People who clean hard floors at home need a sponge mop that they can wring out while standing, without touching the dirty water. Several people in a household share it, so each sets the pole to their own height, at any length within its range. The mop is dipped in an ordinary bucket, wrung, pushed over tiles or vinyl, and hung up wet in a cupboard. At both ends of the head the sponge should reach the skirting before anything hard does.

Users lean on the pole to rub out stains. The head must then stay flat, and the pole must not slip, even if it was last set with a wet hand. The sponge wears out long before the rest, so the user must be able to change it at home without tools. Water and diluted floor cleaner reach every part, and nothing may rust or hold standing water.

| Target or limit | Value |
|---|---|
| Yearly volume | 200,000 |
| Cleaning width | 250 mm or more |
| Bucket it must dip into, inside | 320 x 220 mm |
| Shortest overall length | 1,100 mm at most |
| Length adjustment, without steps | 180 mm or more |
| Dry mass | 1.0 kg at most |
| Hand force to wring | 90 N at most |
| Water left after one wring | half of a full soak at most |
| Normal pressure on the floor, head staying flat | 30 N |
| Push along the pole that the set length must hold | 100 N |
| Life, apart from the sponge | 10,000 wrings |

**Design reasoning**

**What the sponge asks for**

The bucket and the cleaning width set the sponge between 250 and 320 mm. I take 280 mm by about 60 mm, and 35 mm high so that it holds a useful load of water. To leave half the water at most, I have to press the foam to less than half its height over most of its length.

Two rollers are the obvious way. Even at the minimum of 250 mm, though, they need bearings and a frame beyond both ends of the sponge, and that frame would meet the skirting first. I fold the sponge in half instead. Two wings carry it, hinged to a centre block. The block is pulled up while a link holds the middle of each wing back, so the tips turn down and the halves press on each other. The wings end 1 mm inside the sponge at each end, and the yoke above them is only about 165 mm wide.

The hinges are 31 mm apart and the sponge's top lies 8 mm below them. With a wing turned 83.5 degrees, the space left for its half of the sponge is 15.5 − 8 sin 83.5° + d cos 83.5°, where d is the distance from the hinge. That is 9 mm at the inner end of the glued part and 21 mm at the tip, or 15 mm of the original 35 on average. The tips are wrung less than the middle, so the test of the water left must weigh the whole sponge.

**Bringing the force down to one hand**

I plan on 180 N at the block to close a wet sponge, an estimate still to be tested. A collar slid up the pole would be the simplest drive, but the hand would feel all 180 N, twice the limit. I use a lever with a loop. The loop is about 160 mm from the pivot and the rod's rivets are 66 mm from it, so the hand needs 180 × 66 / 160 = 74 N.

Over 110 degrees the lever lifts the block 92.7 mm and turns the wings 88 degrees. Webs in the yoke then stop the links, which are 56.5 mm between pins. For strength I take 90 N at the loop near the end of the stroke, where the rod's arm has shrunk to 57.5 mm: 90 × 160 / 57.5 = 250 N on the rod.

The same crank keeps the head flat. With the lever down, the rod's line passes 3.3 mm behind the pivot, so floor load coming up the rod presses the lever on to the pole. That margin is small, so two fingers behind the lever also clip round the tube, each springing 1.1 mm aside.

The rod is one U of 4 mm stainless wire with legs 36 mm apart, straddling the pole. It pushes as well as pulls, so no return spring is needed. The legs run in guides in the yoke and saddles on the block lie between them, which is all that holds the head sideways. The rod pulls 11 mm behind the middle of the block and leans up to 14 degrees, so it bends the block and twists the links. I estimate 29 to 32 N/mm² in both at 90 N on the loop. That is too near the yield of polypropylene, so they are acetal.

**A pole that stops anywhere**

Spring buttons in a row of holes would hold 100 N whatever the user did, but they give steps. I use a collet: four slit fingers on the sleeve, squeezed on the inner tube by a cone in a nut. Two thirds of a turn on a 3 mm pitch backs the nut off by 2 mm, which frees the fingers by 0.2 mm on the radius.

The tubes are stock stainless, 22.2 x 0.5 mm inside 25.4 x 0.4 mm. They leave 1.2 mm between them all round, so a land in the sleeve guides the inner tube below and a plug on its end guides it above. Travel is 210 mm. Fully out, the plug meets a bead rolled into the outer tube, with 80 mm of overlap left.

**Making it 200,000 times a year**

At this volume every plastic piece is injection moulded. The yoke, lever and wings are ABS for stiffness, with walls of mostly 2 to 4 mm, ribs and draft. The yoke is cored from below, so it is open there and drains; its socket has an 8 mm drain hole. The backing plates are ABS too, since they must take glue.

The grips, nut, plug and bracket are polypropylene. This lets the nut's shallow thread and the grips' snap rings be stripped off their cores. The tubes are sawn and beaded, and the rod is bent from wire. The hinge and link pins are cold-headed semi-tubular rivets, rolled over to a set length so that they don't crush the plastic. The lever turns on a shoulder bolt with a plain 5 mm shank 34.4 mm long, in a fork 34 mm wide, so its nut can be tight while the lever stays free. The M4 yoke bolt, the washer and the nuts are bought, in stainless.

**Putting it together**

The rod goes up through the yoke first, because once it is riveted to the lever neither end can pass the guides. The lever is riveted to its eyes. The pole is built aside: plug, inner tube, outer tube, sleeve, nut, top grip. The tubes are beaded with the plug inside. It then passes through the bracket into the yoke's socket, and both bolts go in. The centre block snaps on the rod through a 3.8 mm gap. Links and wings are pinned, and the refill goes on last.

The refill is the sponge with two plates glued to it. It enters the wings 6 mm off centre and slides home until two tongues latch. Pressing one free takes 3 × 2,300 × 4.9 × 1.2 / 21³ = 4.4 N at the thumb, and a little more to sink into the wet foam behind it.

**Check against the brief**

- **Cleaning width:** met, 280 mm against 250. As drawn the sponge is the outermost thing at both ends, but only by 1 mm, which is less than the tolerance on cut foam. The refill must be made longer.
- **Bucket:** met; the sponge takes 280 x 60 mm of 320 x 220.
- **Shortest length:** met, 990 mm of 1,100.
- **Adjustment:** met, 210 mm without steps, against 180.
- **Dry mass:** met, 0.82 kg of 1.0.
- **Hanging up:** met by the 21 x 13 mm hole in the top grip.
- **Wringing while standing:** not shown. The loop starts only about 280 mm above the sole, so users must try whether they can lift the mop over a bucket and pull it without stooping. If not, the lever must sit higher.
- **Hand force:** to be tested. It is 74 N if the foam needs 180 N. I count on 180 N closing a wet sponge until the lever stands near 102 degrees, with 84 mm of the 92.7 mm stroke used.
- **Water left:** to be tested. The space left at that point is about 43% of the sponge's height.
- **Flat at 30 N:** met with the lever clipped and the pole upright, missed with it leaning. The head has no swivel, so a leaning pole tips the sponge on to one long edge. Before release the yoke must hold the head at a fixed slant that suits a pole in use, the rod must be worked out again to match, and short and tall users must try it. A free swivel won't do: it would sit over 100 mm up, where a push of 30 / 100 = 0.3 times the load already tips a sponge 60 mm wide. At worst all 30 N bears on one end of the sponge. The wing then tips about its link and pulls the rod down with 30 × 67 / 57 = 35 N, which tries to open the lever with 35 × 3.3 / 160 = 0.7 N at the loop. I estimate that the clip holds 5 N there.
- **Pole holding 100 N:** missed with a lightly turned nut. I estimate that it slips at about 70 N when tightened to 1 N m, and reaches 100 N only from about 1.5 N m. I want 2 N m, a third more, since the 1.5 is only an estimate. On a round nut of 32 mm that takes 2,000 / 16 = 125 N of friction from a wet hand. So the nut has four fins that stand 6 mm out, and the hand pushes on them about 19 mm from the middle, with 2,000 / (4 × 19) = 26 N on each. The other hand must hold the sleeve against the same 2 N m, and the sleeve is still round: at 29.6 mm that takes 2,000 / 14.8 = 135 N of friction. Before release the sleeve needs fins too, just above the nut. Then the pole's hold must be tested with wet hands, also after weeks under a tight nut, because polypropylene relaxes, and the nut's shallow thread against a strong one.
- **Sponge change without tools:** met by the slide and latches, but only with the sponge soaked soft. The tongue has 0.8 mm of free room and must move 1.2 mm, so dry, hard foam blocks it. Its tip, beyond the button, moves further still, so the sponge needs a pocket about 2 mm deep behind each tongue.
- **Rust and drainage:** met. All metal is stainless, and the yoke is open below. The cell between the ribs under each link would keep a few millilitres, so each wing has a 6 mm hole in its floor there, with one below it in the backing plate, and the sponge takes the water. The holes lie 10 mm from the link pins towards the hinge, where a load on the wing tip bends the ribs less: the 39 N/mm² named below falls to 39 × 47 / 57 = 32, and the hole adds less than 1.
- **Life:** to be tested over 10,000 wrings with diluted floor cleaner, which can craze ABS under load.

The model still lacks the slanted yoke and the rod to match, the sleeve's fins, the longer refill, the pockets behind the tongues and thicker ribs in the wings.

Three weak spots remain. Sideways, I estimate that the rod's wire yields at 60 to 70 N on the head, so the side push in use must be measured and the wire thickened to suit. A 100 N load on one wing tip would bring the wing's ribs to about 39 N/mm², close to the 40 at which ABS yields, so they must be thickened. And the shoulder in the top grip overlaps the rolled-in end of the tube by only 0.05 mm, so a 100 N push there is carried by the tapered end of the bore and the press fit. That joint needs a test.

design.py (build123d, millimetres) builds the pieces and their assembly, and ends with product, the parts list, where each made piece names the folder of its shop programs. Its other words: bodies: what moves as one, the first standing still; joins: how the copies of a body hold; joints: a tree, each at 0 in the pose drawn; after: joints that move first; holds_by: the pair that keeps a setting, or hand, or load; stops: copies that meet at the end of a range; loops: pins that close a linkage; order: each copy with the way it comes from, and how far; show: about six seconds of the product at work; stands: false if it is held, hung or bolted down; limbs: a latch, tab or flap that bends as part of its piece; yearly: how many are made in a year; spec: the ratings, loads, sizes and flows of such a product; lead: screwed in along its way.

FILE: design.py
"""Folding sponge mop: a loop lever pulls a rod, and two wings fold the sponge in half."""
from math import atan2, cos, degrees, hypot, radians, sin, tan

from build123d import *

LENGTH, TRAVEL = 990, 210
DRAFT, DEEP_DRAFT, SHUT_DRAFT = 1, 0.6, 3
WALL, PLAY, PIN_D, PIN_SNUG, PIN_FREE, BOLT_HOLE = 2.5, 0.3, 4, 4.1, 4.3, 4.3
PIN_BORE, PIN_BORE_L, ROLL_D, ROLL_T = 3, 2, 6.4, 0.6  # the pins are semi-tubular rivets

# Sponge, backing plates and wings; along a wing, sizes run from its hinge
SPONGE_L, SPONGE_H = 280, 35
SPONGE_SIDE = [(25.5, SPONGE_H), (28, 16), (26.5, 7.5), (20, 1.5)]  # its ridges lie between these grooves
HINGE_X, HINGE_Z, KNUCKLE_R = 15.5, 43, 5.5
WING_L, WING_W, NOTCH, RIM = 123.5, 51, 7, 1.8
SPONGE_TOP, DECK = SPONGE_H - HINGE_Z, WALL - KNUCKLE_R
RIB_T, CROSS_T, GUSSET_Y = 2.8, 1.8, 16
LUG_X, LUG_Z, LUG_W, LUG_H, LUG_T = 57, 5, 28, 14.5, 3.5
WEEP_X, WEEP_D = LUG_X - 10, 6  # drains the cell under the link, through the wing and its backing plate
CROSS_RIBS = [LUG_X + x for x in (-36.5, -15, 15, 36.5)]
PLATE_FROM, SHIFT, HOOKS = 13, 6, (LUG_X - 26, LUG_X + 26)  # the refill slides home by SHIFT, from either end
HOOK_L, HOOK_Y, TOE, HOOK_PLAY = 5.5, 6.5, 3, 0.2
TONGUE_FROM, TONGUE_W, TONGUE_T, TONGUE_SLIT = 89, 12, 1.7, 1.5  # the refill's latch
BUTTON_X, BUTTON_L, BUTTON_W, BUTTON_H, BARB = 110, 6, 3.5, 4, 1.2
PLATE_TO = WING_L - RIM - PLAY - SHIFT

# Centre block and links
BLOCK_R, CHEEK_T, TOWER_W, TOWER_D, ARCH_W, ARCH_H = 5, 5, 25, 45, 23, 2
SEAT_Y, SEAT_Z, SEAT_GAP, SADDLE_W = 11, 11, 3.8, 7  # the rod's seat, and the saddles that fill its bends
STEP_Y, ROOF_END, ROOF_Z, EAR_Z = -7, 16, 16, 19
LINK_L, LINK_W, LINK_RIB, LINK_LOW = 56.5, 14, 2, 22
LINK_POCKETS = [(4.5, 14), (16, 30), (32, 52)]
RIB_Y, LUG_Y = LINK_LOW / 2 + PLAY + RIB_T / 2, LINK_LOW / 2 + PLAY + LUG_T / 2
LINK_X, LINK_Z = HINGE_X + LUG_X, HINGE_Z + LUG_Z + LINK_L

# Yoke; heights run from its link pins
YOKE_D, FACE_T = 48, 4  # depth at the tips, and the two faces that take the links' outward thrust
TIP_R, CROWN_R, CROWN_TOP, ARCH_TOP, YOKE_EDGE = 10, 50.5, 116, 73.5, 4
SHOULDER, ELBOW, ARMPIT, ARCH_X = (52.5, 32), (82, 11), (26.5, 19), 23.5
SLOT_W, SLOT_L, SLOT_Y, GUIDE_T, DRAIN_D = 7.4, 32, -2.8, 1.6, 8  # the rod's guides, in which it swings, and the socket's drain
STOP_X, LINK_SWING = 16, 62.8  # a web in each arm ends the link's swing
SOCKET_D, SOCKET_TOP, SOCKET_L, SOCKET_BOLT = 28, 139.5, 45, 128.5
HINGE_GRIP, YOKE_GRIP, LINK_GRIP = WING_W, YOKE_D + 0.06, 2 * LUG_Y + LUG_T - 0.14  # between the heads of the pins

# Lever and rod; the lever's sizes run from its pivot
PIVOT_Z, CRANK, CRANK_LEAN = 440.5, 66, 4  # the lean puts the rivets past dead centre
FORK_W, FORK_GAP, FORK_R, CROTCH, STEM_W = 34, 28.4, 10, -52.5, 28.4
KNEE, LOOP_END, LOOP_TILT, STRAP_D, STRAP_RISE, STRAP_T = -81, -163, 20, 23, 7.5, 4.3
LOOP = [(STEM_W / 2, -99, 20), (34, -111, 18), (46.5, -149, 15), (0, -168, 78)]
LOOP_HOLE = [(30.5, -114, 8.5), (41.5, -146.5, 11.5), (0, -163.5, 70)]
ROD_D, ROD_X, ROD_BEND, EYE_END, FLAT_L = 4, 18, 6, 4.5, 16
RIVET_HEAD, RIVET_DOME = 7.6, 3
RIVET_D, RIVET_FOOT, FOOT_T, RIVET_SEAT = 6, 9, 1.3, 12.9  # the rivets' journals and inner heads
NECK_ROOM, SHOULDER_POCKET = 16, [(18.4, -104.4, 1.4), (18.4, -111.4, 1.4), (33, -112.8, 1.1)]  # the hollow round the clip, and a pocket in each shoulder
PIVOT_D, PIVOT_THREAD, WASHER_T, RUN_PLAY = 5, 7.5, 0.8, 0.2  # the lever bolt's plain shank and its M4 end
PIVOT_L, BOLT_HEAD_H, KEY, KEY_DEEP = FORK_W + 2 * RUN_PLAY, 3.5, 3, 2.2  # the socket for a hexagon key
CLIP_Z, CLIP_W, CLIP_T, CLIP_BITE, CLIP_END = -105, 8.5, 3.2, 1.1, 8  # two fingers that clip the lever to the tube
RIVET_Y, RIVET_Z = CRANK * sin(radians(CRANK_LEAN)), -CRANK * cos(radians(CRANK_LEAN))
ROD_RUN, ROD_RISE = SEAT_Y - RIVET_Y, PIVOT_Z + RIVET_Z - HINGE_Z - SEAT_Z
ROD_L, ROD_LEAN = hypot(ROD_RUN, ROD_RISE), degrees(atan2(ROD_RUN, ROD_RISE))
FLAT_T, FLAT_W = 0.4 * ROD_D, 1.96 * ROD_D

# Pole; the nut's and the sleeve's heights run from the nut's lower end
INNER_D, INNER_WALL, OUTER_D, OUTER_WALL = 22.225, 0.5, 25.4, 0.4  # stock tubes of 7/8 and 1 inch
BRACKET_L, BRACKET_TOP, BRACKET_D = 38.5, 11, 27.4
NUT_L, NUT_D, NUT_TIP_D, NUT_GAP = 43.5, 31.8, 27, 2
FIN_D, FIN_T, FIN_FROM = 43, 2.6, 16  # four fins for a wet hand to push on
THREAD_D, THREAD_DEEP, THREAD_PLAY, PITCH, TURNS, THREAD_FROM, THREAD_START = 27, 0.66, 0.15, 3, 4, 24, 30
COLLET_FROM, CONE_L, CONE_D, COLLET_D, SLIT, SQUEEZE = 10, 6, 24.1, 25.3, 1.5, 0.04
GRIP_D, GRIP_L, SLEEVE_L, TAB_T = 29.6, 110, 135.5, 8
GRIP_RINGS, GRIP_DIMPLES, SLEEVE_RINGS, SLEEVE_DIMPLES = (5.5, 8.5, 81, 84), (23, 43), (55, 64, 129), (79.5, 102.5)
DIMPLE, DIMPLE_R, HANG_W, HANG_H, HANG_Z = 0.8, 35, 21, 13, 100.3
GRIP_BORE_L, SLEEVE_SEAT, LAND = 50, 52.5, 2.8
PLUG_SHANK, PLUG_HEAD, OVERLAP = 20, 12, 80  # fully out, the tubes still lie one in the other by OVERLAP
BEAD_AT, BEAD_W, BEAD_FLANK, BEAD_DEEP, CATCH_H = 8, 5, 1, 0.9, 0.5  # beads rolled into the tubes, and the rings that snap into them
NUT_Z = PIVOT_Z + BRACKET_TOP + NUT_GAP
INNER_Z, OUTER_Z = LINK_Z + SOCKET_TOP - SOCKET_L, NUT_Z + SLEEVE_SEAT
INNER_L, OUTER_L = OUTER_Z + TRAVEL + OVERLAP - INNER_Z, LENGTH - GRIP_L + GRIP_BORE_L - OUTER_Z
IN_SLEEVE, IN_GRIP = Location((0, 0, SLEEVE_SEAT)), Location((0, 0, GRIP_BORE_L), (0, 180, 0))
X, Y, Z = (1, 0, 0), (0, 1, 0), (0, 0, 1)
INNER_HOLES = [(Y, LINK_Z + SOCKET_BOLT - INNER_Z, BOLT_HOLE), (X, PIVOT_Z - INNER_Z, PIVOT_D + 0.1)]

SIDES, ON_FLOOR = (1, -1), (Align.CENTER, Align.CENTER, Align.MIN)


def slope(length, angle=DEEP_DRAFT):
    return length * tan(radians(angle))


def outline(corners):
    """A face through corners (x, y, radius), drawn anticlockwise."""
    if sum(a[0] * b[1] - a[1] * b[0] for a, b in zip(corners, corners[1:] + corners[:1])) < 0:
        corners = corners[::-1]
    with BuildSketch() as sketch:
        with BuildLine():
            FilletPolyline(*[c[:2] for c in corners], radius=[c[2] for c in corners], close=True)
        make_face()
    return sketch.face()


def both_sides(half):
    return half + [(-x, y, r) for x, y, r in reversed(half) if x]


def pad(x, y, z, length, width, height, taper=DRAFT):
    """A drafted bar that stands at (x, y, z)."""
    with BuildPart() as bar:
        with BuildSketch(Plane((x, y, z))):
            Rectangle(length, width)
        extrude(amount=height, taper=taper)
    return bar.part


def turned(profile):
    """A body of revolution about z through (radius, z)."""
    with BuildPart() as body:
        with BuildSketch(Plane.XZ):
            Polygon(*profile, align=None)
        revolve(axis=Axis.Z)
    return body.part


def across(face, plane, reach=200):
    """A face, drawn out far to both sides of a plane."""
    return Solid.extrude(plane.offset(-reach) * face, plane.z_dir * 2 * reach)


def segment(width, low, high):
    """A circular arch that stands on z = low, drawn out along y."""
    with BuildSketch() as arch:
        with BuildLine():
            bow = ThreePointArc((width / 2, low), (0, high), (-width / 2, low))
            Line(bow @ 1, bow @ 0)
        make_face()
    return across(arch.face(), Plane.XZ)


def make_sponge():
    side = SPONGE_SIDE + [(y, SPONGE_SIDE[-1][1]) for y in (12, 4)]  # sole ridges
    grooves = side + [(-y, z) for y, z in reversed(side)]
    bulges = [3.4, 1.8, 1.8, 1.5, 1.5]
    with BuildPart() as sponge:
        with BuildSketch(Plane.YZ):
            with BuildLine():
                for a, b, bulge in zip(grooves, grooves[1:], bulges + [1.5] + bulges[::-1]):
                    SagittaArc(a, b, bulge)
                Line(grooves[-1], grooves[0])
            make_face()
        extrude(amount=SPONGE_L / 2, both=True)
    return sponge.part


def plate_hollows():
    """The windows through which the core forms the hooks' toes, and the gap that keeps the glue off the latch tongue."""
    windows = [pad(x, side * (HOOK_Y + TOE / 2 + 0.25), SPONGE_TOP, HOOK_L + 1.5, TOE + 1, DECK - SPONGE_TOP + HOOK_PLAY, SHUT_DRAFT) for x in HOOKS for side in SIDES]
    return windows + [pad((TONGUE_FROM + WING_L) / 2, 0, SPONGE_TOP, WING_L - TONGUE_FROM, TONGUE_W + TONGUE_SLIT, WALL - TONGUE_T, 0)]


def make_backing_plate():
    top = -KNUCKLE_R
    with BuildPart() as plate:
        with BuildSketch(Plane.XY.offset(SPONGE_TOP)):
            with Locations(((PLATE_FROM + PLATE_TO) / 2, 0)):
                RectangleRounded(PLATE_TO - PLATE_FROM, WING_W - 2 * (RIM + PLAY), 2)
            with Locations((TONGUE_FROM + PLATE_TO / 2, 0)), GridLocations(0, TONGUE_W + TONGUE_SLIT, 1, 2):
                SlotOverall(PLATE_TO, TONGUE_SLIT, mode=Mode.SUBTRACT)
            with Locations((WEEP_X, 0)):
                Circle(WEEP_D / 2, mode=Mode.SUBTRACT)
        extrude(amount=top - SPONGE_TOP)
        for x in HOOKS:
            for side in SIDES:
                add(pad(x, side * (HOOK_Y + (TOE - WALL) / 2), top, HOOK_L, WALL + TOE, 2 * WALL))
        add(plate_hollows(), mode=Mode.SUBTRACT)
        add(pad(BUTTON_X, 0, top, BUTTON_L, TONGUE_W - 0.4, BARB))  # square shoulders lock in the wing's window
        add(pad(BUTTON_X, 0, top, BUTTON_L - 0.4, BUTTON_W, BUTTON_H))  # until a thumb presses this button
    return plate.part


def wing_recess():
    """The shallow tray under a wing, in which its backing plate lies."""
    return pad(WING_L / 2 - RIM - 5, 0, SPONGE_TOP, WING_L + 10, WING_W - 2 * RIM, -KNUCKLE_R - SPONGE_TOP)


def make_wing():
    tall, inner = LUG_H + 1, WING_W / 2 - CHEEK_T - PLAY
    with BuildPart() as knuckle:
        for side in SIDES:
            add(pad(0, side * (inner - 6), -KNUCKLE_R, 2 * KNUCKLE_R, 12, 2 * KNUCKLE_R))
        add(across(outline([(-6, -6, 0), (6, -6, 0), (6, KNUCKLE_R, 6), (-6, KNUCKLE_R, 6)]), Plane.XZ), mode=Mode.INTERSECT)
    with BuildPart() as ribs:
        for side in SIDES:
            add(pad(WING_L / 2, side * RIB_Y, DECK, WING_L, RIB_T, tall))
        for x in CROSS_RIBS:
            add(pad(x, 0, DECK, CROSS_T, 40, tall))
        add(across(outline([(1, DECK, 0), (WING_L - 4, DECK, 0), (CROSS_RIBS[-1] + 4, KNUCKLE_R, 40), (1, KNUCKLE_R, 0)]), Plane.XZ), mode=Mode.INTERSECT)
        add(across(outline(both_sides([(GUSSET_Y + 2.5, DECK, 0), (GUSSET_Y, KNUCKLE_R + 0.5, 0)])), Plane.YZ), mode=Mode.INTERSECT)
    with BuildPart() as lugs:
        add(Pos(LUG_X) * segment(LUG_W + 1.4, DECK, DECK + LUG_H))
        add(pad(LUG_X, LUG_Y, DECK, 40, LUG_T, tall) + pad(LUG_X, -LUG_Y, DECK, 40, LUG_T, tall), mode=Mode.INTERSECT)
    with BuildPart() as wing:
        with BuildSketch(Plane.XY.offset(SPONGE_TOP + PLAY)):
            add(outline([(NOTCH, -WING_W / 2, 0), (WING_L, -WING_W / 2, 3), (WING_L, WING_W / 2, 3), (NOTCH, WING_W / 2, 0)]))
        extrude(amount=DECK - SPONGE_TOP - PLAY, taper=DRAFT)
        add(pad(NOTCH / 2 + 1, 0, -KNUCKLE_R, NOTCH + 2, 2 * inner - 1, WALL))
        add([knuckle.part, ribs.part, lugs.part])
        add(wing_recess(), mode=Mode.SUBTRACT)
        with BuildSketch(Plane.XY.offset(DECK)):  # keyholes for the hooks, open at both ends, and the latch's window
            with Locations(*[(x, 0) for x in HOOKS]):
                Rectangle(2 * SHIFT, 2 * (HOOK_Y + PLAY))
                with GridLocations(2 * SHIFT, 0, 2, 1):
                    RectangleRounded(HOOK_L + 2 * PLAY, 2 * (HOOK_Y + TOE + PLAY), 0.6)
            with Locations((BUTTON_X, 0)):
                Rectangle(BUTTON_L + 2 * HOOK_PLAY, TONGUE_W + 2 * PLAY)
                RectangleRounded(BUTTON_L + 2 * (SHIFT + HOOK_PLAY), BUTTON_W + 2 * PLAY, 0.6)
            with Locations((WEEP_X, 0)):
                Circle(WEEP_D / 2)
        extrude(amount=-WALL, mode=Mode.SUBTRACT)
        with Locations(Plane.XZ):
            Hole(PIN_FREE / 2)
            with Locations((LUG_X, LUG_Z)):
                Hole(PIN_SNUG / 2)
    return wing.part


def block_arch():
    """The opening into which the folded sponge bulges."""
    return segment(ARCH_W + 1.5, -BLOCK_R - 1, ARCH_H)


def block_room():
    """The hollow under the centre block: room for the knuckles, and pockets beside two keels."""
    inside, deck = WING_W - 2 * CHEEK_T, SEAT_Z - PIN_FREE / 2 - WALL
    with BuildPart() as room:
        for side in SIDES:
            add(pad(side * 17.3, 0, -BLOCK_R, 20, inside + 0.4, BLOCK_R + KNUCKLE_R + PLAY))
        for x, width in ((-8.6, 3.4), (0, 10), (8.6, 3.4)):
            add(pad(x, 0, 0, width, inside - 0.5, deck))
            add(pad(x, (STEP_Y + SEAT_Y - PIN_FREE / 2) / 2, 0, width, SEAT_Y - STEP_Y - 6.5, ROOF_Z - WALL))
    return room.part


def rod_seat():
    """The keyhole slot into which the rod snaps from behind."""
    with BuildSketch() as slot:
        with Locations((SEAT_Y, SEAT_Z)):
            Circle(PIN_FREE / 2)
            Polygon((0, -SEAT_GAP / 2), (2, -SEAT_GAP / 2), (3.5, -PIN_FREE / 2), (8, -PIN_FREE / 2), (8, 3), (5, 3), (2, SEAT_GAP / 2), (0, SEAT_GAP / 2), align=None)
    return across(slot.face(), Plane.YZ)


def make_centre_block():
    with BuildPart() as cheeks:
        for side in SIDES:
            add(pad(0, side * (WING_W - CHEEK_T) / 2, 0, 50, CHEEK_T, BLOCK_R + 1))
        mirror(about=Plane.XY)
        with BuildSketch(Plane.XZ):
            SlotCenterToCenter(2 * HINGE_X, 2 * BLOCK_R)
        extrude(amount=WING_W, both=True, mode=Mode.INTERSECT)
    with BuildPart() as tower:
        add(pad(0, 0, 0, TOWER_W, TOWER_D, EAR_Z + 1))
        step, leg = SEAT_Z - PIN_FREE / 2, ROD_X - ROD_D / 2 - RUN_PLAY
        saddles = outline(both_sides([(leg, SEAT_Z + PIN_FREE / 2, ROD_BEND - ROD_D / 2), (leg - 0.1, EAR_Z - 0.8, 0.6)]))
        add(across(saddles, Plane.XZ) & pad(0, SEAT_Y, 0, 50, SADDLE_W, EAR_Z))
        ears = [(ROOF_END + 0.2, step, 0), (ROOF_END, EAR_Z, 2), (SEAT_Y - 2, EAR_Z, 4), (STEP_Y - 3, ROOF_Z - 1, 2), (STEP_Y - 6, step, 0)]
        add(across(outline([(-30, step, 0), (-30, 0, 0), (30, 0, 0), (30, step, 0)] + ears), Plane.YZ), mode=Mode.INTERSECT)
        over_roof = outline([(-30, step, 0), (STEP_Y, step, 0), (STEP_Y + 0.3, ROOF_Z, 1.5), (30, ROOF_Z, 0), (30, 30, 0), (-30, 30, 0)])
        add(across(over_roof, Plane.YZ) & pad(0, 0, step - 1, TOWER_W - 2 * WALL - 0.4, 70, EAR_Z, -DRAFT), mode=Mode.SUBTRACT)
    with BuildPart() as block:
        add([cheeks.part, tower.part])
        add([block_arch(), block_room(), rod_seat()], mode=Mode.SUBTRACT)
        with Locations(Plane.XZ), GridLocations(2 * HINGE_X, 0, 2, 1):
            Hole(PIN_SNUG / 2)
    return block.part


def make_link():
    top = YOKE_D / 2 - FACE_T - 0.2 - PLAY
    with BuildPart() as link:
        with BuildSketch():
            add(outline(both_sides([(4, 5.5, 4.5), (LINK_W / 2, -4, 10), (LINK_W / 2, 4 - LINK_L, 10), (4, -LINK_L - 5.5, 4.5)])))
        extrude(amount=top)
        draft(link.faces().sort_by(Axis.Z)[1:-1], Plane.XY, DEEP_DRAFT)
        with Locations((0, 0), (0, -LINK_L)):
            Hole(PIN_FREE / 2)  # no draft, so that the pins bear next to their seats
        width = (LINK_W - 3 * LINK_RIB) / 2
        with BuildSketch(Plane.XY.offset(LINK_RIB / 2)):
            for start, end in LINK_POCKETS:
                with Locations((0, -(start + end) / 2)), GridLocations(width + LINK_RIB, 0, 2, 1):
                    RectangleRounded(width - 0.3, end - start, 0.8)
        extrude(amount=top, taper=-DEEP_DRAFT, mode=Mode.SUBTRACT)
        mirror(about=Plane.XY)
        add(across(outline(both_sides([(top, LINK_W, 0), (top, -8, 0), (LINK_LOW / 2, 18 - LINK_L, 0), (LINK_LOW / 2, -LINK_L - LINK_W, 0)])), Plane.ZY), mode=Mode.INTERSECT)
    return link.part


def yoke_hood(inset):
    """The yoke's outer form, or with an inset the room inside it."""
    foot, low = LINK_X + TIP_R, -TIP_R - 2
    with BuildPart() as hood:
        with BuildSketch(Plane.XZ):
            add(outline(both_sides([(foot + 0.6, low - 5, 0), (*ELBOW, 10), (*SHOULDER, 7), (CROWN_R - 2, CROWN_TOP, CROWN_R - 1)])))
            if inset:
                offset(amount=-inset)
        extrude(amount=YOKE_D, both=True)
        half = YOKE_D / 2 - (FACE_T if inset else 0)
        add(across(outline(both_sides([(half - slope(low), low, 0), (half - slope(CROWN_TOP + 1), CROWN_TOP + 1, 0)])), Plane.YZ), mode=Mode.INTERSECT)
        fillet([e for e in hood.edges() if abs(e.center().Y) > 5 and e.center().Z > low + 1], YOKE_EDGE - inset)
    return hood.part


def yoke_underside():
    """All that lies below the yoke's open edge."""
    with BuildSketch() as below:
        rise = radians(30)
        toe = (LINK_X - TIP_R * sin(rise), -TIP_R * cos(rise))
        add(outline(both_sides([(200, -100, 0), (200, 0, 0), (LINK_X, 0, 0), (*toe, 0), (*ARMPIT, 11), (ARCH_X, ARCH_TOP, 5)])))
        with GridLocations(2 * LINK_X, 0, 2, 1):
            Circle(TIP_R + 0.01, mode=Mode.SUBTRACT)
    return across(below.face(), Plane.XZ)


def socket_bore():
    """A drafted bore with four straight ribs that keep the tube from rocking; the bolt bears on two of them."""
    floor, room = SOCKET_TOP - SOCKET_L, INNER_D / 2 + 0.1
    with BuildPart() as bore:
        add(turned([(0, floor), (room, floor), (room + slope(SOCKET_L), SOCKET_TOP), (0, SOCKET_TOP)]))
        with Locations((0, 0, floor)), PolarLocations(INNER_D / 2 + 1, 4):
            Cylinder(1, SOCKET_L, align=ON_FLOOR, mode=Mode.SUBTRACT)
    return bore.part


def rod_slot(side, wall=0):
    """A slot from the crown down to the arch, where it narrows on both sides of the rod's leg; with a wall, the guide round it."""
    with BuildPart() as slot:
        for z, x, width, length in ((ARCH_TOP, ROD_X, ROD_D + 2 * PLAY, SLOT_L), (CROWN_TOP, ROD_X + 1, SLOT_W, SLOT_L + 1)):
            with BuildSketch(Plane((side * x, SLOT_Y, z))):
                RectangleRounded(width + 2 * wall, length + 2 * wall, 1)
        loft()
    return slot.part

def yoke_room():
    """The hollow of the yoke, round the socket's foot, the rod's guides and the two webs that box its legs."""
    floor = SOCKET_TOP - SOCKET_L - WALL
    with BuildPart() as room:
        add(yoke_hood(WALL))
        with Locations((0, 0, floor)):
            Cone(SOCKET_D / 2 - 0.4, SOCKET_D / 2, CROWN_TOP - floor, align=ON_FLOOR, mode=Mode.SUBTRACT)
        add(pad(0, 0, floor, 2 * ROD_X, SOCKET_D / 2 - 1, CROWN_TOP - floor, -DEEP_DRAFT), mode=Mode.SUBTRACT)  # ties the socket to the guides
        for side in SIDES:
            add(pad(side * (ARMPIT[0] + 2), 0, ARMPIT[1] + 14, 1.1, YOKE_D, CROWN_TOP, -DEEP_DRAFT), mode=Mode.SUBTRACT)
            add(rod_slot(side, GUIDE_T), mode=Mode.SUBTRACT)
        web = pad(LINK_X - STOP_X, 0, -5, 2.2, YOKE_D, 45, -DEEP_DRAFT) - Location((LINK_X, 0, 0), (0, LINK_SWING, 0)) * Box(LINK_W, 2 * YOKE_D, LINK_L)
        add([web, web.mirror(Plane.YZ)], mode=Mode.SUBTRACT)
    return room.part


def make_yoke():
    with BuildPart() as yoke:
        add(yoke_hood(0))
        with Locations((0, 0, CROWN_TOP - 4)):
            Cone(SOCKET_D / 2 + 0.3, SOCKET_D / 2, SOCKET_TOP - CROWN_TOP + 4, align=ON_FLOOR)
        add([yoke_room(), yoke_underside(), socket_bore(), rod_slot(1), rod_slot(-1)], mode=Mode.SUBTRACT)
        Hole(DRAIN_D / 2)
        with Locations(Plane.XZ):
            with GridLocations(2 * LINK_X, 0, 2, 1):
                Hole(PIN_SNUG / 2)
            with Locations((0, SOCKET_BOLT)):
                Hole(BOLT_HOLE / 2)
    return yoke.part


def lever_front(z, inset=0):
    """(y, z) on the lever's face, which lies on the tube above the knee and leans out below it."""
    return inset - INNER_D / 2 - WALL - slope(max(KNEE - z, 0), LOOP_TILT), z

def lever_side():
    """Trims the lever's back edge and its fork, as seen from the side."""
    strap = lever_front(LOOP_END)[0] + STRAP_D
    back = [(FORK_R, FORK_R, FORK_R - 0.1), (RIVET_Y + 8, RIVET_Z - 9, 20), (1, CLIP_Z + 3, 40), (-3, -118, 30), (strap, LOOP_END + STRAP_RISE, 2)]
    front = [(*lever_front(LOOP_END), 0), (lever_front(LOOP_END)[0], KNEE, 0), (*lever_front(CROTCH + 12, -0.3), 0), (-FORK_R, FORK_R, FORK_R - 0.1)]
    return across(outline(back + front), Plane.YZ)


def behind_face(inset=0):
    return across(outline([(*lever_front(z, inset), r) for z, r in ((LOOP_END - 10, 0), (KNEE, 30 + inset), (30, 0))] + [(30, 30, 0), (30, LOOP_END - 10, 0)]), Plane.YZ)


def lever_prism(half, taper=DEEP_DRAFT):
    """An outline as seen from the front, drawn through the lever with draft."""
    with BuildPart() as prism:
        with BuildSketch(Plane.XZ.offset(-15)):
            add(outline(both_sides(half)))
        extrude(amount=65)
        draft(prism.faces().sort_by(Axis.Y)[1:-1], Plane.XZ, taper)
    return prism.part


def rivet_pad(half_width, radius):
    """A round-ended bar about the rivets' axis, which runs out at the lever's back."""
    side = outline([(-radius, -radius, radius - 0.1), (10, -radius - 0.5, 0), (10, radius + 0.5, 0), (-radius, radius, radius - 0.1)])
    return across(Pos(RIVET_Y, RIVET_Z) * side, Plane.YZ) & lever_prism([(half_width, 0, 0), (half_width, KNEE, 0)])


def lever_room():
    """The channel behind the stem, the gap of the fork and grooves for the rivets' heads."""
    gap, inner, rim = FORK_GAP / 2, INNER_D / 2 + PLAY, LOOP_HOLE[0][1] + WALL + 0.4
    with BuildPart() as room:
        add(lever_prism([(gap - 0.5, CROTCH + 8, 0), (inner, CROTCH - 2, 0), (inner, LOOP[0][1] + 6, 25), (NECK_ROOM, CLIP_Z + 2, 18), (NECK_ROOM, rim, 1.5)]))
        with BuildSketch(Plane.XZ.offset(-WALL)):
            add([outline([(side * x, z, r) for x, z, r in SHOULDER_POCKET]) for side in SIDES])
        extrude(amount=30, taper=DRAFT)
        add(behind_face(WALL), mode=Mode.INTERSECT)
        add(lever_prism([(gap, 2 * FORK_R, 0), (gap, CROTCH, 12)]))
        add(rivet_pad(RIVET_SEAT + 0.1, RIVET_FOOT / 2 + PLAY))
    return room.part


def lever_clip():
    """Two fingers that stand on the back of the face and reach round the tube, with a lead-in of 30 degrees."""
    x, root = INNER_D / 2 - CLIP_BITE, lever_front(CLIP_Z - CLIP_W)[0]
    finger = outline([(x - 0.3, root, 0), (x + CLIP_T, root, 0), (x + CLIP_T - 0.3, CLIP_END, 0), (x + 1.5, CLIP_END, 0), (x, CLIP_END - 2.6, 0)])
    with BuildPart() as clip:
        add(across(finger, Plane.XY))
        mirror(about=Plane.YZ)
        add([lever_prism([(FORK_W, CLIP_Z + CLIP_W / 2, 0), (FORK_W, CLIP_Z - CLIP_W / 2, 0)], -DEEP_DRAFT) & behind_face(WALL / 2)], mode=Mode.INTERSECT)
    return clip.part


def tube_bed():
    """The hollow in the clip and in the loop's upper wall, in which the tube lies."""
    return turned([(0, CLIP_Z + CLIP_W), (INNER_D / 2, CLIP_Z + CLIP_W), (INNER_D / 2, CLIP_Z - CLIP_W / 2 - 0.5), (INNER_D / 2 + PLAY, CLIP_Z - CLIP_W / 2 - 1), (INNER_D / 2 + 1, LOOP_END - 50), (0, LOOP_END - 50)])


def make_lever():
    front, low = lever_front(LOOP_END)[0], LOOP_END + STRAP_T
    over_strap = outline([(front, low, 0), (front + 2 * STRAP_D, low + 2 * STRAP_RISE, 0), (front + 2 * STRAP_D, 0, 0), (front, 0, 0)])
    with BuildPart() as lever:
        add(lever_prism([(FORK_W / 2, 2 * FORK_R, 0), (FORK_W / 2, CROTCH + 4, 12), (STEM_W / 2, CROTCH - 5, 12)] + LOOP))
        add(behind_face(), mode=Mode.INTERSECT)
        fillet([e for f in lever.faces() if f.normal_at().Y < -0.9 for e in f.edges() if abs(e.center().X) > 1 or e.center().Z < low], 1.2)
        add(rivet_pad(FORK_W / 2 - 0.1, 7))
        add(lever_side(), mode=Mode.INTERSECT)
        add([lever_prism(LOOP_HOLE, -DEEP_DRAFT) & across(over_strap, Plane.YZ), lever_room()], mode=Mode.SUBTRACT)
        add(lever_clip())
        add(tube_bed(), mode=Mode.SUBTRACT)
        with Locations(Plane.YZ):
            Hole((PIVOT_D + RUN_PLAY) / 2)
            with Locations((RIVET_Y, RIVET_Z)):
                Hole((RIVET_D + RUN_PLAY) / 2)
    return lever.part


def make_pull_rod():
    round_end = ROD_L + EYE_END - FLAT_L - 1.2 * ROD_D
    with BuildPart() as rod:
        with BuildLine(Plane.XZ):
            FilletPolyline((ROD_X, round_end), (ROD_X, 0), (-ROD_X, 0), (-ROD_X, round_end), radius=ROD_BEND)
        with BuildSketch(Plane((ROD_X, 0, round_end))):
            Circle(ROD_D / 2)
        sweep()
        for x in (ROD_X, -ROD_X):
            with BuildSketch(Plane((x, 0, round_end))):
                Circle(ROD_D / 2)
            with BuildSketch(Plane((x, 0, ROD_L + EYE_END - FLAT_L))):
                Rectangle(FLAT_T, FLAT_W)
            loft()
            with Locations((x, 0, ROD_L + EYE_END - FLAT_L)):
                Box(FLAT_T, FLAT_W, FLAT_L, align=ON_FLOOR)
        with Locations(Plane.YZ * Pos(0, ROD_L)):
            Hole(PIN_SNUG / 2)
    return rod.part


def domed(profile, head=7, dome=2):
    """A round head on z = 0, over a shank that runs through (radius, z) from the axis up to the head."""
    with BuildPart() as pin:
        with BuildSketch(Plane.XZ):
            with BuildLine():
                rim = Polyline((0, dome), *profile, (head / 2, 0), (head / 2, 0.6))
                TangentArc(rim @ 0, rim @ 1, tangent=(1, 0))
            make_face()
        revolve(axis=Axis.Z)
    return pin.part


def make_pin(grip):
    """A semi-tubular rivet. Its hollow end is rolled over to a set length, so that it keeps the plastic on without crushing it."""
    r, bore, end = PIN_D / 2, PIN_BORE / 2, -grip - ROLL_T
    roll = [(bore, end + 0.4), (bore + 0.5, end), (ROLL_D / 2 - 0.3, end), (ROLL_D / 2, end + 0.3), (ROLL_D / 2, -grip)]
    return domed([(0, PIN_BORE_L + 0.8 - grip), (bore, PIN_BORE_L - grip), *roll, (r, -grip), (r, 0)])


def rivet_shank():
    """(radius, z) from the flat head inside the lever, along the journal that turns in it, to the shoulder under the rod's eye."""
    foot = RIVET_SEAT - ROD_X - FLAT_T / 2
    return [(0, foot - FOOT_T), (RIVET_FOOT / 2, foot - FOOT_T), (RIVET_FOOT / 2, foot), (RIVET_D / 2, foot), (RIVET_D / 2, -FLAT_T), (PIN_D / 2, -FLAT_T)]


def make_rod_rivet():
    """A shoulder rivet, put in from inside the lever; the round head is set outside, tight on the rod's eye."""
    return domed(rivet_shank() + [(PIN_D / 2, 0)], RIVET_HEAD, RIVET_DOME)


def bolt_profile(thread=4):
    end, r = -PIVOT_L - PIVOT_THREAD, PIVOT_D / 2
    return [(0, end), (thread / 2 - 0.3, end), (thread / 2, end + 0.5), (thread / 2, -PIVOT_L), (r, -PIVOT_L), (r, 0), (4.25, 0), (4.25, 1.6), (3.6, 2.8), (2.6, BOLT_HEAD_H), (0, BOLT_HEAD_H)]


def make_lever_bolt():
    """A shoulder bolt, M4: the nut tightens on the end of its plain shank and leaves the lever free."""
    with BuildPart() as bolt:
        add(turned(bolt_profile()))
        with BuildSketch(Plane.XY.offset(BOLT_HEAD_H)):
            RegularPolygon(KEY / 2, 6, major_radius=False)
        extrude(amount=-KEY_DEEP, mode=Mode.SUBTRACT)
    return bolt.part


def bead(r, z):
    """(radius, z) along a bead that is rolled into a round face at z."""
    half = BEAD_W / 2
    return [(r, z - half), (r - BEAD_DEEP, z - half + BEAD_FLANK), (r - BEAD_DEEP, z + half - BEAD_FLANK), (r, z + half)]


def make_tube(outside, wall, holes=()):
    """A tube whose outside runs through (radius, z)."""
    with BuildPart() as tube:
        add(turned(outside + [(r - wall, z) for r, z in reversed(outside)]))
        for way, z, size in holes:
            with Locations(Plane((0, 0, z), z_dir=way)):
                Hole(size / 2)
    return tube.part


def bracket_bore():
    low, bore = BRACKET_TOP - BRACKET_L, INNER_D / 2 + 0.1
    return turned([(0, low - 1), (bore, low - 1), (bore + slope(BRACKET_L), BRACKET_TOP + 1), (0, BRACKET_TOP + 1)])


def make_bracket():
    low, r = BRACKET_TOP - BRACKET_L, BRACKET_D / 2
    with BuildPart() as bracket:
        add(turned([(0, low - 0.5), (r - 0.8, low + 0.1), (r, BRACKET_TOP - 0.1), (0, BRACKET_TOP + 0.5)]))
        with BuildSketch(Plane.YZ):  # bosses that keep the fork in the middle
            Circle(5.5)
        extrude(amount=FORK_GAP / 2 - PLAY, both=True, taper=SHUT_DRAFT)
        add(bracket_bore(), mode=Mode.SUBTRACT)
        with Locations(Plane.YZ):
            Hole((PIVOT_D + RUN_PLAY) / 2)
    return bracket.part


def thread_radius(z):
    """The radius of the nut's drafted bore, on which its thread stands."""
    return THREAD_D / 2 + THREAD_PLAY + slope(z - THREAD_FROM, DRAFT)


def thread_turn(k, play=0):
    """One turn of the nut's right-hand thread, shallow enough to strip off its core like a bottle cap's."""
    z = THREAD_FROM + k * PITCH
    with BuildPart() as turn:
        with BuildLine():
            Helix(PITCH, PITCH, thread_radius(z), center=(0, 0, z), cone_angle=DRAFT)
        with BuildSketch(Plane.XZ):
            with Locations((thread_radius(z), z)):
                Polygon((0.3, -1 - play), (0.3, 1.1 + play), (0.04 - THREAD_DEEP - play, 0.25 + play), (-THREAD_DEEP - play, -0.25 - play), align=None)
        sweep(is_frenet=True)
    return Rot(0, 0, THREAD_START) * turn.part


def make_lock_nut():
    tight, rate = CONE_D / 2 - SQUEEZE, (COLLET_D - CONE_D) / 2 / CONE_L
    with BuildPart() as fins:  # one opposite pair, rooted in the nut's wall
        with BuildSketch(Plane.XY.offset(FIN_FROM)):
            RectangleRounded(FIN_D, FIN_T, 1)
        extrude(amount=NUT_L - FIN_FROM + 1, taper=-DEEP_DRAFT)
        add(turned([(thread_radius(FIN_FROM) + 0.6, FIN_FROM - 1), (FIN_D / 2 + 0.5, FIN_FROM + 8), (FIN_D / 2 + 0.5, NUT_L - 1.5),
                    (FIN_D / 2 - 1, NUT_L), (thread_radius(NUT_L) + 0.6, NUT_L)]), mode=Mode.INTERSECT)
    with BuildPart() as nut:
        add(turned([(INNER_D / 2 + PLAY, 0), (NUT_TIP_D / 2 - 0.6, 0), (NUT_TIP_D / 2, 0.8), (NUT_D / 2 - 0.4, 18), (NUT_D / 2, NUT_L), (thread_radius(NUT_L), NUT_L),
                    (thread_radius(THREAD_FROM - 2), THREAD_FROM - 2), (tight + (CONE_L + 1) * rate, COLLET_FROM + CONE_L + 1), (tight - 3 * rate, COLLET_FROM - 3)]))
        for k in range(1, TURNS + 1):
            add(thread_turn(k))
        add([fins.part, Rot(0, 0, 90) * fins.part])
    return nut.part


def hand_grip(rings, dimples):
    """The rings and thumb dimples that are sunk into a grip."""
    with BuildPart() as marks:
        with Locations(*[(0, 0, z) for z in rings]):
            Torus(GRIP_D / 2 + 0.4, 0.8)
        with Locations(*[(0, DIMPLE - GRIP_D / 2 - DIMPLE_R, z) for z in dimples]):
            Torus(DIMPLE_R - 7, 7, rotation=(0, 90, 0))
    return marks.part


def tube_seat(depth, taper):
    """A drafted bore for the outer tube, from its floor: it grips at both ends, and a ring snaps into the tube's bead."""
    seat, edge = OUTER_D / 2 - 0.045, BEAD_AT - BEAD_W / 2 + 0.1
    ring = [(seat + slope(LAND, DRAFT), edge), (OUTER_D / 2 - CATCH_H, edge + 0.5), (OUTER_D / 2 - CATCH_H + 0.1, edge + 1.5), (seat, edge + BEAD_W - 0.5)]
    mouth = [(seat + slope(depth - BEAD_AT - BEAD_W - LAND, taper), depth - LAND - 3), (seat, depth - LAND - 0.5), (seat + slope(LAND, DRAFT), depth - 0.5), (seat + 0.4, depth)]
    return turned([(0, 0), (seat - 0.3, 0), (seat, edge - LAND), *ring, *mouth, (0, depth)])


def sleeve_bore():
    """The jaws, then a drafted bore with a land on which the inner tube bears, right at the outer tube's end."""
    r, back = INNER_D / 2, COLLET_FROM + CONE_L
    jaws = [(0, COLLET_FROM), (r - SQUEEZE, COLLET_FROM), (r - SQUEEZE + slope(LAND, DRAFT), COLLET_FROM + LAND), (r + 0.15, back)]
    land = [(r + 0.15 + slope(SLEEVE_SEAT - back), SLEEVE_SEAT - LAND - 2), (r + 0.1, SLEEVE_SEAT - LAND), (r + 0.1 + slope(LAND, DRAFT), SLEEVE_SEAT - 0.3), (r + 0.4, SLEEVE_SEAT)]
    return turned(jaws + land + [(0, SLEEVE_SEAT)]) + IN_SLEEVE * tube_seat(SLEEVE_L - SLEEVE_SEAT, 0.55)


def collet_slits():
    slit = pad(0, 0, COLLET_FROM, GRIP_D, SLIT, THREAD_FROM - COLLET_FROM - 1)
    return slit + Rot(0, 0, 90) * slit


def make_sleeve():
    r = GRIP_D / 2
    collet = [(0, COLLET_FROM), (CONE_D / 2, COLLET_FROM), (COLLET_D / 2, COLLET_FROM + CONE_L), (COLLET_D / 2 + slope(THREAD_FROM - COLLET_FROM - CONE_L, DRAFT), THREAD_FROM)]
    neck = [(thread_radius(z) - THREAD_PLAY, z) for z in (THREAD_FROM + 1, NUT_L)] + [(THREAD_D / 2, NUT_L + 7), (r, NUT_L + 8.5)]
    flange = [(r, SLEEVE_L - 3.5), (r + 0.7, SLEEVE_L - 2.5), (r + 0.7, SLEEVE_L - 0.5), (r - 0.2, SLEEVE_L), (0, SLEEVE_L)]
    with BuildPart() as sleeve:
        add(turned(collet + neck + flange))
        for k in range(-1, TURNS + 2):
            add(thread_turn(k, THREAD_PLAY), mode=Mode.SUBTRACT)
        add([sleeve_bore(), collet_slits(), hand_grip(SLEEVE_RINGS, SLEEVE_DIMPLES)], mode=Mode.SUBTRACT)
    return sleeve.part


def grip_bore():
    room = OUTER_D / 2 - 0.55
    with BuildPart() as bore:
        add(turned([(0, GRIP_L - 18.5), (room - 0.45, GRIP_L - 18.5), (room, GRIP_BORE_L), (0, GRIP_BORE_L)]))
        add(IN_GRIP * tube_seat(GRIP_BORE_L, DRAFT))
        add(across(outline(both_sides([(1.4, GRIP_L - 18.2, 0), (20, GRIP_L - 31, 0), (20, -1, 0)])), Plane.YZ), mode=Mode.INTERSECT)
    return bore.part


def make_top_grip():
    r = GRIP_D / 2
    with BuildPart() as grip:
        with BuildSketch(Plane.XZ):
            add(outline([(0, 0, 0), (r - 0.8, 0, 0), (r + 0.6, 0.5, 0), (r + 0.6, 2, 0), (r, 3, 0), (r, GRIP_L + 0.1, 6), (0, GRIP_L + 0.1, 0)]))
        revolve(axis=Axis.Z)
        add(across(outline(both_sides([(0, GRIP_L, 0), (TAB_T / 2, GRIP_L - 0.2, 2), (TAB_T / 2, GRIP_L - 17.5, 5), (20, GRIP_L - 28.5, 0), (20, -1, 0)])), Plane.YZ), mode=Mode.INTERSECT)
        add([grip_bore(), hand_grip(GRIP_RINGS, GRIP_DIMPLES)], mode=Mode.SUBTRACT)
        with BuildSketch(Plane.XZ):  # hanging hole
            with Locations((0, HANG_Z)):
                RectangleRounded(HANG_W, HANG_H, 5.5)
        extrude(amount=r, both=True, taper=-SHUT_DRAFT, mode=Mode.SUBTRACT)
    return grip.part


def plug_bore():
    return turned([(0, -PLUG_SHANK), (7.6, -PLUG_SHANK), (7.6 + slope(PLUG_SHANK + PLUG_HEAD, DRAFT), PLUG_HEAD), (0, PLUG_HEAD)])


def make_guide_plug():
    """Its two flanges slide in the outer tube, and the lower one stops at a bead there."""
    shank, flange = INNER_D / 2 - INNER_WALL + 0.02, OUTER_D / 2 - OUTER_WALL - 0.16
    nose = [(0, -PLUG_SHANK), (shank - 2, -PLUG_SHANK), (shank - 0.6, 0.4 - PLUG_SHANK), (shank, 2 - PLUG_SHANK)]
    stop = [(shank, 0), (flange, 0.04), (flange, WALL + 1), (shank, WALL + 2)]
    guide = [(shank, PLUG_HEAD - 4), (flange, PLUG_HEAD - 3), (flange, PLUG_HEAD - 1), (shank, PLUG_HEAD), (0, PLUG_HEAD)]
    return turned(nose + bead(shank, -BEAD_AT) + stop + guide) - plug_bore()


def make_inner_tube():
    r = INNER_D / 2
    return make_tube([(r, 0), *bead(r, INNER_L - BEAD_AT), (r, INNER_L)], INNER_WALL, INNER_HOLES)


def make_outer_tube():
    """Beads hold the sleeve, stop the plug and hold the top grip; both ends are rolled in, so that they don't shave the plastic."""
    r, stop = OUTER_D / 2, OVERLAP - BEAD_W / 2 + 0.2
    beads = [point for z in (BEAD_AT, stop, OUTER_L - BEAD_AT) for point in bead(r, z)]
    return make_tube([(r - CATCH_H, 0), (r, 2), *beads, (r, OUTER_L - 2), (r - CATCH_H, OUTER_L)], OUTER_WALL)


def make_hinge_pin():
    return make_pin(HINGE_GRIP)


def make_yoke_pin():
    return make_pin(YOKE_GRIP)


def make_link_pin():
    return make_pin(LINK_GRIP)


def make_bolt(length):  # ISO 7045 M4
    with BuildPart() as bolt:
        add(turned([(0, -length), (1.55, -length), (2, 0.48 - length), (2, 0), (4, 0), (4, 1.39), (3.4, 2.4), (2.45, 3.1), (0, 3.1)]))
        with Locations((0, 0, 3.1)):
            Box(4.4, 1, 4, mode=Mode.SUBTRACT)
            Box(1, 4.4, 4, mode=Mode.SUBTRACT)
    return bolt.part


def make_nut():  # ISO 10511 M4
    with BuildPart() as nut:
        with BuildSketch():
            RegularPolygon(3.5, 6, major_radius=False)
        extrude(amount=3.2)
        Cone(3.5, 3, 5, align=ON_FLOOR)
        Hole(2)
    return nut.part


def make_washer():  # ISO 7089 M4
    with BuildPart() as washer:
        Cylinder(4.5, WASHER_T, align=ON_FLOOR)
        Hole(BOLT_HOLE / 2)
    return washer.part

if __name__ == "__main__":
    wing, plate, link, nut = make_wing(), make_backing_plate(), make_link(), make_nut()
    hinge_pin, yoke_pin, link_pin, rivet = make_hinge_pin(), make_yoke_pin(), make_link_pin(), make_rod_rivet()
    FRONT, BACK = (90, 0, 0), (-90, 0, 0)
    hinges = [Location((side * HINGE_X, 0, HINGE_Z), (0, 0, 90 - 90 * side)) for side in SIDES]
    socket, fork = SOCKET_D / 2 + 0.15, PIVOT_L / 2
    assembly = Compound(children=[
        Location((0, 0, LINK_Z)) * make_yoke(),  # Yoke-1
        Location((0, -socket, LINK_Z + SOCKET_BOLT), FRONT) * make_bolt(35),  # Yoke bolt-1
        Location((0, socket, LINK_Z + SOCKET_BOLT), BACK) * nut,  # Nut-1
        Location((0, 0, INNER_Z)) * make_inner_tube(),  # Inner tube-1
        Location((0, 0, INNER_Z + INNER_L)) * make_guide_plug(),  # Guide plug-1
        Location((0, 0, PIVOT_Z)) * make_bracket(),  # Bracket-1
        Location((0, 0, PIVOT_Z)) * make_lever(),  # Lever-1
        Location((fork, 0, PIVOT_Z), (0, 90, 0)) * make_lever_bolt(),  # Lever bolt-1
        Location((-fork, 0, PIVOT_Z), (0, -90, 0)) * make_washer(),  # Washer-1
        Location((-fork - WASHER_T, 0, PIVOT_Z), (0, -90, 0)) * nut,  # Nut-2
        *[Location((side * (ROD_X + FLAT_T / 2), RIVET_Y, PIVOT_Z + RIVET_Z), (0, 90 * side, 0)) * rivet for side in SIDES],  # Rod rivet
        Location((0, SEAT_Y, HINGE_Z + SEAT_Z), (ROD_LEAN, 0, 0)) * make_pull_rod(),  # Pull rod-1
        Location((0, 0, HINGE_Z)) * make_centre_block(),  # Centre block-1
        *[Location((side * HINGE_X, -HINGE_GRIP / 2, HINGE_Z), FRONT) * hinge_pin for side in SIDES],  # Hinge pin
        *[place * wing for place in hinges],  # Wing
        *[place * plate for place in hinges],  # Backing plate
        *[Location((side * LINK_X, LINK_GRIP / 2, HINGE_Z + LUG_Z), BACK) * link_pin for side in SIDES],  # Link pin
        *[Location((side * LINK_X, 0, LINK_Z), FRONT) * link for side in SIDES],  # Link
        *[Location((side * LINK_X, -YOKE_GRIP / 2, LINK_Z), FRONT) * yoke_pin for side in SIDES],  # Yoke pin
        Location() * make_sponge(),  # Sponge-1
        Location((0, 0, NUT_Z)) * make_lock_nut(),  # Lock nut-1
        Location((0, 0, NUT_Z)) * make_sleeve(),  # Sleeve-1
        Location((0, 0, OUTER_Z)) * make_outer_tube(),  # Outer tube-1
        Location((0, 0, LENGTH - GRIP_L)) * make_top_grip(),  # Top grip-1
    ])

KHAKI, SWING, UNLOCK = "#cbbb95 plastic", 110, -360 * NUT_GAP / PITCH
A2 = {"material": "stainless steel", "finish": "stainless steel"}
MIDDLE = HINGE_X + SPONGE_TOP + 0.5  # half the strip of sponge that stays level under the block
RIVET_AT, SEAT_AT = [0, RIVET_Y, PIVOT_Z + RIVET_Z], [0, SEAT_Y, HINGE_Z + SEAT_Z]
HALVES = [(1, "right", 1), (2, "left", -1)]


def made(folder, material="PP", finish=KHAKI, **more):
    return {"folder": folder, "material": material, "finish": finish, **more}


def steel(folder, **more):
    return made(folder, "stainless steel 304", "stainless steel", **more)


def box(xs, ys, zs):
    return [[pick(span) for span in (xs, ys, zs)] for pick in (min, max)]


product = {
    "name": "Folding sponge mop",
    "yearly": 200000,

    "pieces": {
        "Yoke": made("yoke", "ABS"), "Lever": made("lever", "ABS"), "Bracket": made("bracket"), "Link": made("link", "acetal (POM)"),
        "Centre block": made("centre_block", "acetal (POM)"), "Wing": made("wing", "ABS"), "Backing plate": made("backing_plate", "ABS"),
        "Sponge": made("sponge", "foam", "#d6d4d0 foam"),  # open-pored PVA foam
        "Top grip": made("top_grip"), "Sleeve": made("sleeve"), "Guide plug": made("guide_plug"),
        "Lock nut": made("lock_nut", finish="translucent white plastic"),
        "Inner tube": steel("inner_tube", set=True), "Outer tube": steel("outer_tube", set=True),  # beaded with the plug inside
        "Pull rod": steel("pull_rod"),  # cold-drawn wire, yield 450 MPa or more
        "Rod rivet": steel("rod_rivet", set=True), "Hinge pin": steel("hinge_pin", set=True),
        "Yoke pin": steel("yoke_pin", set=True), "Link pin": steel("link_pin", set=True),
        "Lever bolt": steel("lever_bolt"), "Washer": {"bought": "ISO7089 M4", **A2},
        "Yoke bolt": {"bought": "ISO7045 M4x35", **A2},  # only snug, since it works in shear across a thin tube
        "Nut": {"bought": "ISO10511 M4", **A2},
    },
    "bodies": {
        "frame": ["Yoke-1", "Inner tube-1"],
        "lever": ["Lever-1"],
        "rod": ["Pull rod-1", "Rod rivet-1", "Rod rivet-2"],
        # The sponge's middle stays under the block; each plate rides on its half of the sponge, latched to its wing
        "block": ["Centre block-1", "Hinge pin-1", "Hinge pin-2", "Sponge-1", "Backing plate-1", "Backing plate-2"],
        "right wing": ["Wing-1", "Link pin-1"], "left wing": ["Wing-2", "Link pin-2"],
        "right link": ["Link-1"], "left link": ["Link-2"],
        "handle": ["Outer tube-1", "Sleeve-1", "Top grip-1"],
        "nut": ["Lock nut-1"],
    },
    "joins": [
        ["Guide plug-1", "Inner tube-1", "crimp"],
        *[["Outer tube-1", grip, how] for grip in ("Sleeve-1", "Top grip-1") for how in ("press", "snap")],
        *[join for k in (1, 2) for join in (
            [f"Hinge pin-{k}", "Centre block-1", "stake"], [f"Yoke pin-{k}", "Yoke-1", "stake"], [f"Link pin-{k}", f"Wing-{k}", "stake"],
            [f"Rod rivet-{k}", "Pull rod-1", "stake"], [f"Backing plate-{k}", f"Wing-{k}", "snap"], ["Sponge-1", f"Backing plate-{k}", "glue"])],
    ],
    "joints": [
        # The hand holds the lever up; down, its clip holds it on the tube, just past dead centre
        {"name": "lever", "type": "hinge", "on": "frame", "moves": "lever", "at": [0, 0, PIVOT_Z], "axis": [-1, 0, 0], "range": [0, SWING], "holds_by": ["Lever-1", "Inner tube-1"]},
        {"name": "rod", "type": "hinge", "on": "lever", "moves": "rod", "at": RIVET_AT, "axis": X},
        {"name": "block", "type": "hinge", "on": "rod", "moves": "block", "at": SEAT_AT, "axis": X},  # the rod snaps into its seat and turns there
        *[{"name": f"{n} wing", "type": "hinge", "on": "block", "moves": f"{n} wing", "at": [side * HINGE_X, 0, HINGE_Z], "axis": [0, side, 0]} for k, n, side in HALVES],
        *[{"name": f"{n} link", "type": "hinge", "on": "frame", "moves": f"{n} link", "at": [side * LINK_X, 0, LINK_Z], "axis": [0, side, 0]} for k, n, side in HALVES],
        # While the nut is loose the handle can also turn; it is the nut's cone that presses the sleeve's fingers on the tube
        {"name": "length", "type": "slide", "on": "frame", "moves": "handle", "at": [0, 0, OUTER_Z], "axis": Z, "range": [0, TRAVEL], "after": {"lock": UNLOCK}, "holds_by": ["Sleeve-1", "Inner tube-1"]},
        # At 0 the nut is as tight as a hand gets it: cone and jaws are drawn into what they press by SQUEEZE; it unscrews fully once the pole is out
        {"name": "lock", "type": "screw", "on": "handle", "moves": "nut", "at": [0, 0, NUT_Z], "axis": Z, "pitch": PITCH, "range": [UNLOCK, 0]},
    ],
    "limbs": [
        # Each half of the sponge follows its wing; the foam bends through its whole middle and is squeezed where the halves meet
        *[{"name": f"{n} half", "of": "Sponge-1", "box": box((side * MIDDLE, side * SPONGE_L), (-WING_W, WING_W), (-1, HINGE_Z)), "at": [side * HINGE_X, 0, HINGE_Z], "axis": [0, side, 0], "range": [-1, 89], "with": [f"Backing plate-{k}"]} for k, n, side in HALVES],
    ],
    "loops": [
        *[{"between": [f"{n} link", f"{n} wing"], "at": [side * LINK_X, y, HINGE_Z + LUG_Z], "axis": Y} for k, n, side in HALVES for y in (LUG_Y, -LUG_Y)],  # the link pin, in both lugs
        *[{"between": [f"{n} wing", f"{n} half"], "at": [side * (HINGE_X + BUTTON_X), 0, HINGE_Z - KNUCKLE_R + BARB / 2], "axis": Y} for k, n, side in HALVES],  # the refill's latch
    ],
    "stops": [
        {"joint": "lever", "at": 0, "between": ["Lever-1", "Inner tube-1"]},
        {"joint": "lever", "at": SWING, "between": ["Link-1", "Yoke-1"]},
        {"joint": "length", "at": 0, "between": ["Lock nut-1", "Bracket-1"]},
        {"joint": "length", "at": TRAVEL, "between": ["Outer tube-1", "Guide plug-1"]},
    ],
    "order": [
        {"put": ["Yoke-1"]},
        {"put": ["Pull rod-1"], "from": [0, sin(radians(ROD_LEAN)), -cos(radians(ROD_LEAN))], "travel": 330},
        {"put": ["Lever-1"], "from": [0, -1, 0], "travel": 40},
        # Both rivets are set from outside, against one anvil in the lever's channel
        *[{"put": [f"Rod rivet-{k}"], "path": [[-side * 14, 0, 0], [0, 25, 0]]} for k, n, side in HALVES],
        {"put": ["Bracket-1"], "from": Y, "travel": 40},
        {"group": "pole", "steps": [
            {"put": ["Guide plug-1"]},
            {"put": ["Inner tube-1"], "from": [0, 0, -1], "travel": 25},
            {"put": ["Outer tube-1"], "from": Z, "travel": 310},
            {"put": ["Sleeve-1"], "from": [0, 0, -1], "travel": 400},
            {"put": ["Lock nut-1"], "path": [[0, 0, -36], [0, 0, -280]], "lead": PITCH, "at": [0, 0, NUT_Z]},
            {"put": ["Top grip-1"], "from": Z, "travel": 55}]},
        {"put": ["@pole"], "from": Z, "travel": 270},
        {"put": ["Yoke bolt-1"], "from": [0, -1, 0], "travel": 40},
        {"put": ["Nut-1"], "from": Y, "travel": 10},
        {"put": ["Lever bolt-1"], "from": X, "travel": 45},
        {"put": ["Washer-1"], "from": [-1, 0, 0], "travel": 10},
        {"put": ["Nut-2"], "from": [-1, 0, 0], "travel": 10},
        {"put": ["Centre block-1"], "from": [0, -1, 0], "travel": 40},
        {"put": ["Link-1", "Link-2"], "from": [0, 0, -1], "travel": 30},
        {"put": ["Yoke pin-1", "Yoke pin-2"], "from": [0, -1, 0], "travel": 55},
        {"put": ["Wing-1", "Wing-2"], "from": [0, 0, -1], "travel": 25},
        {"put": ["Hinge pin-1", "Hinge pin-2"], "from": [0, -1, 0], "travel": 60},
        {"put": ["Link pin-1", "Link pin-2"], "from": Y, "travel": 45},
        {"group": "refill", "steps": [{"put": ["Sponge-1"]}, {"put": ["Backing plate-1", "Backing plate-2"], "from": Z, "travel": 10}]},
        {"put": ["@refill"], "path": [[SHIFT, 0, 0], [0, 0, -15]]},
    ],
    "show": [
        {"move": {"lever": 98}, "seconds": 1.6}, {"move": {"lever": 0}, "seconds": 1.4},
        {"move": {"lock": UNLOCK}, "seconds": 0.6}, {"move": {"length": TRAVEL}, "seconds": 1.4}, {"move": {"lock": 0}, "seconds": 0.6},
    ],
    "stands": False,
    "spec": {
        "size": [SPONGE_L, None, LENGTH], "grams": 820,
        "work": [{"drive": "lever", "by": "hand", "out": f"{n} wing", "travel": 88, "newtons": 9400} for k, n, side in HALVES],  # N mm on each wing, from 180 N on the rod
        "loads": [{"joint": "lever", "newtons": 80}, {"on": "Top grip-1", "newtons": 100, "way": [0, 0, -1]}],
    },
}
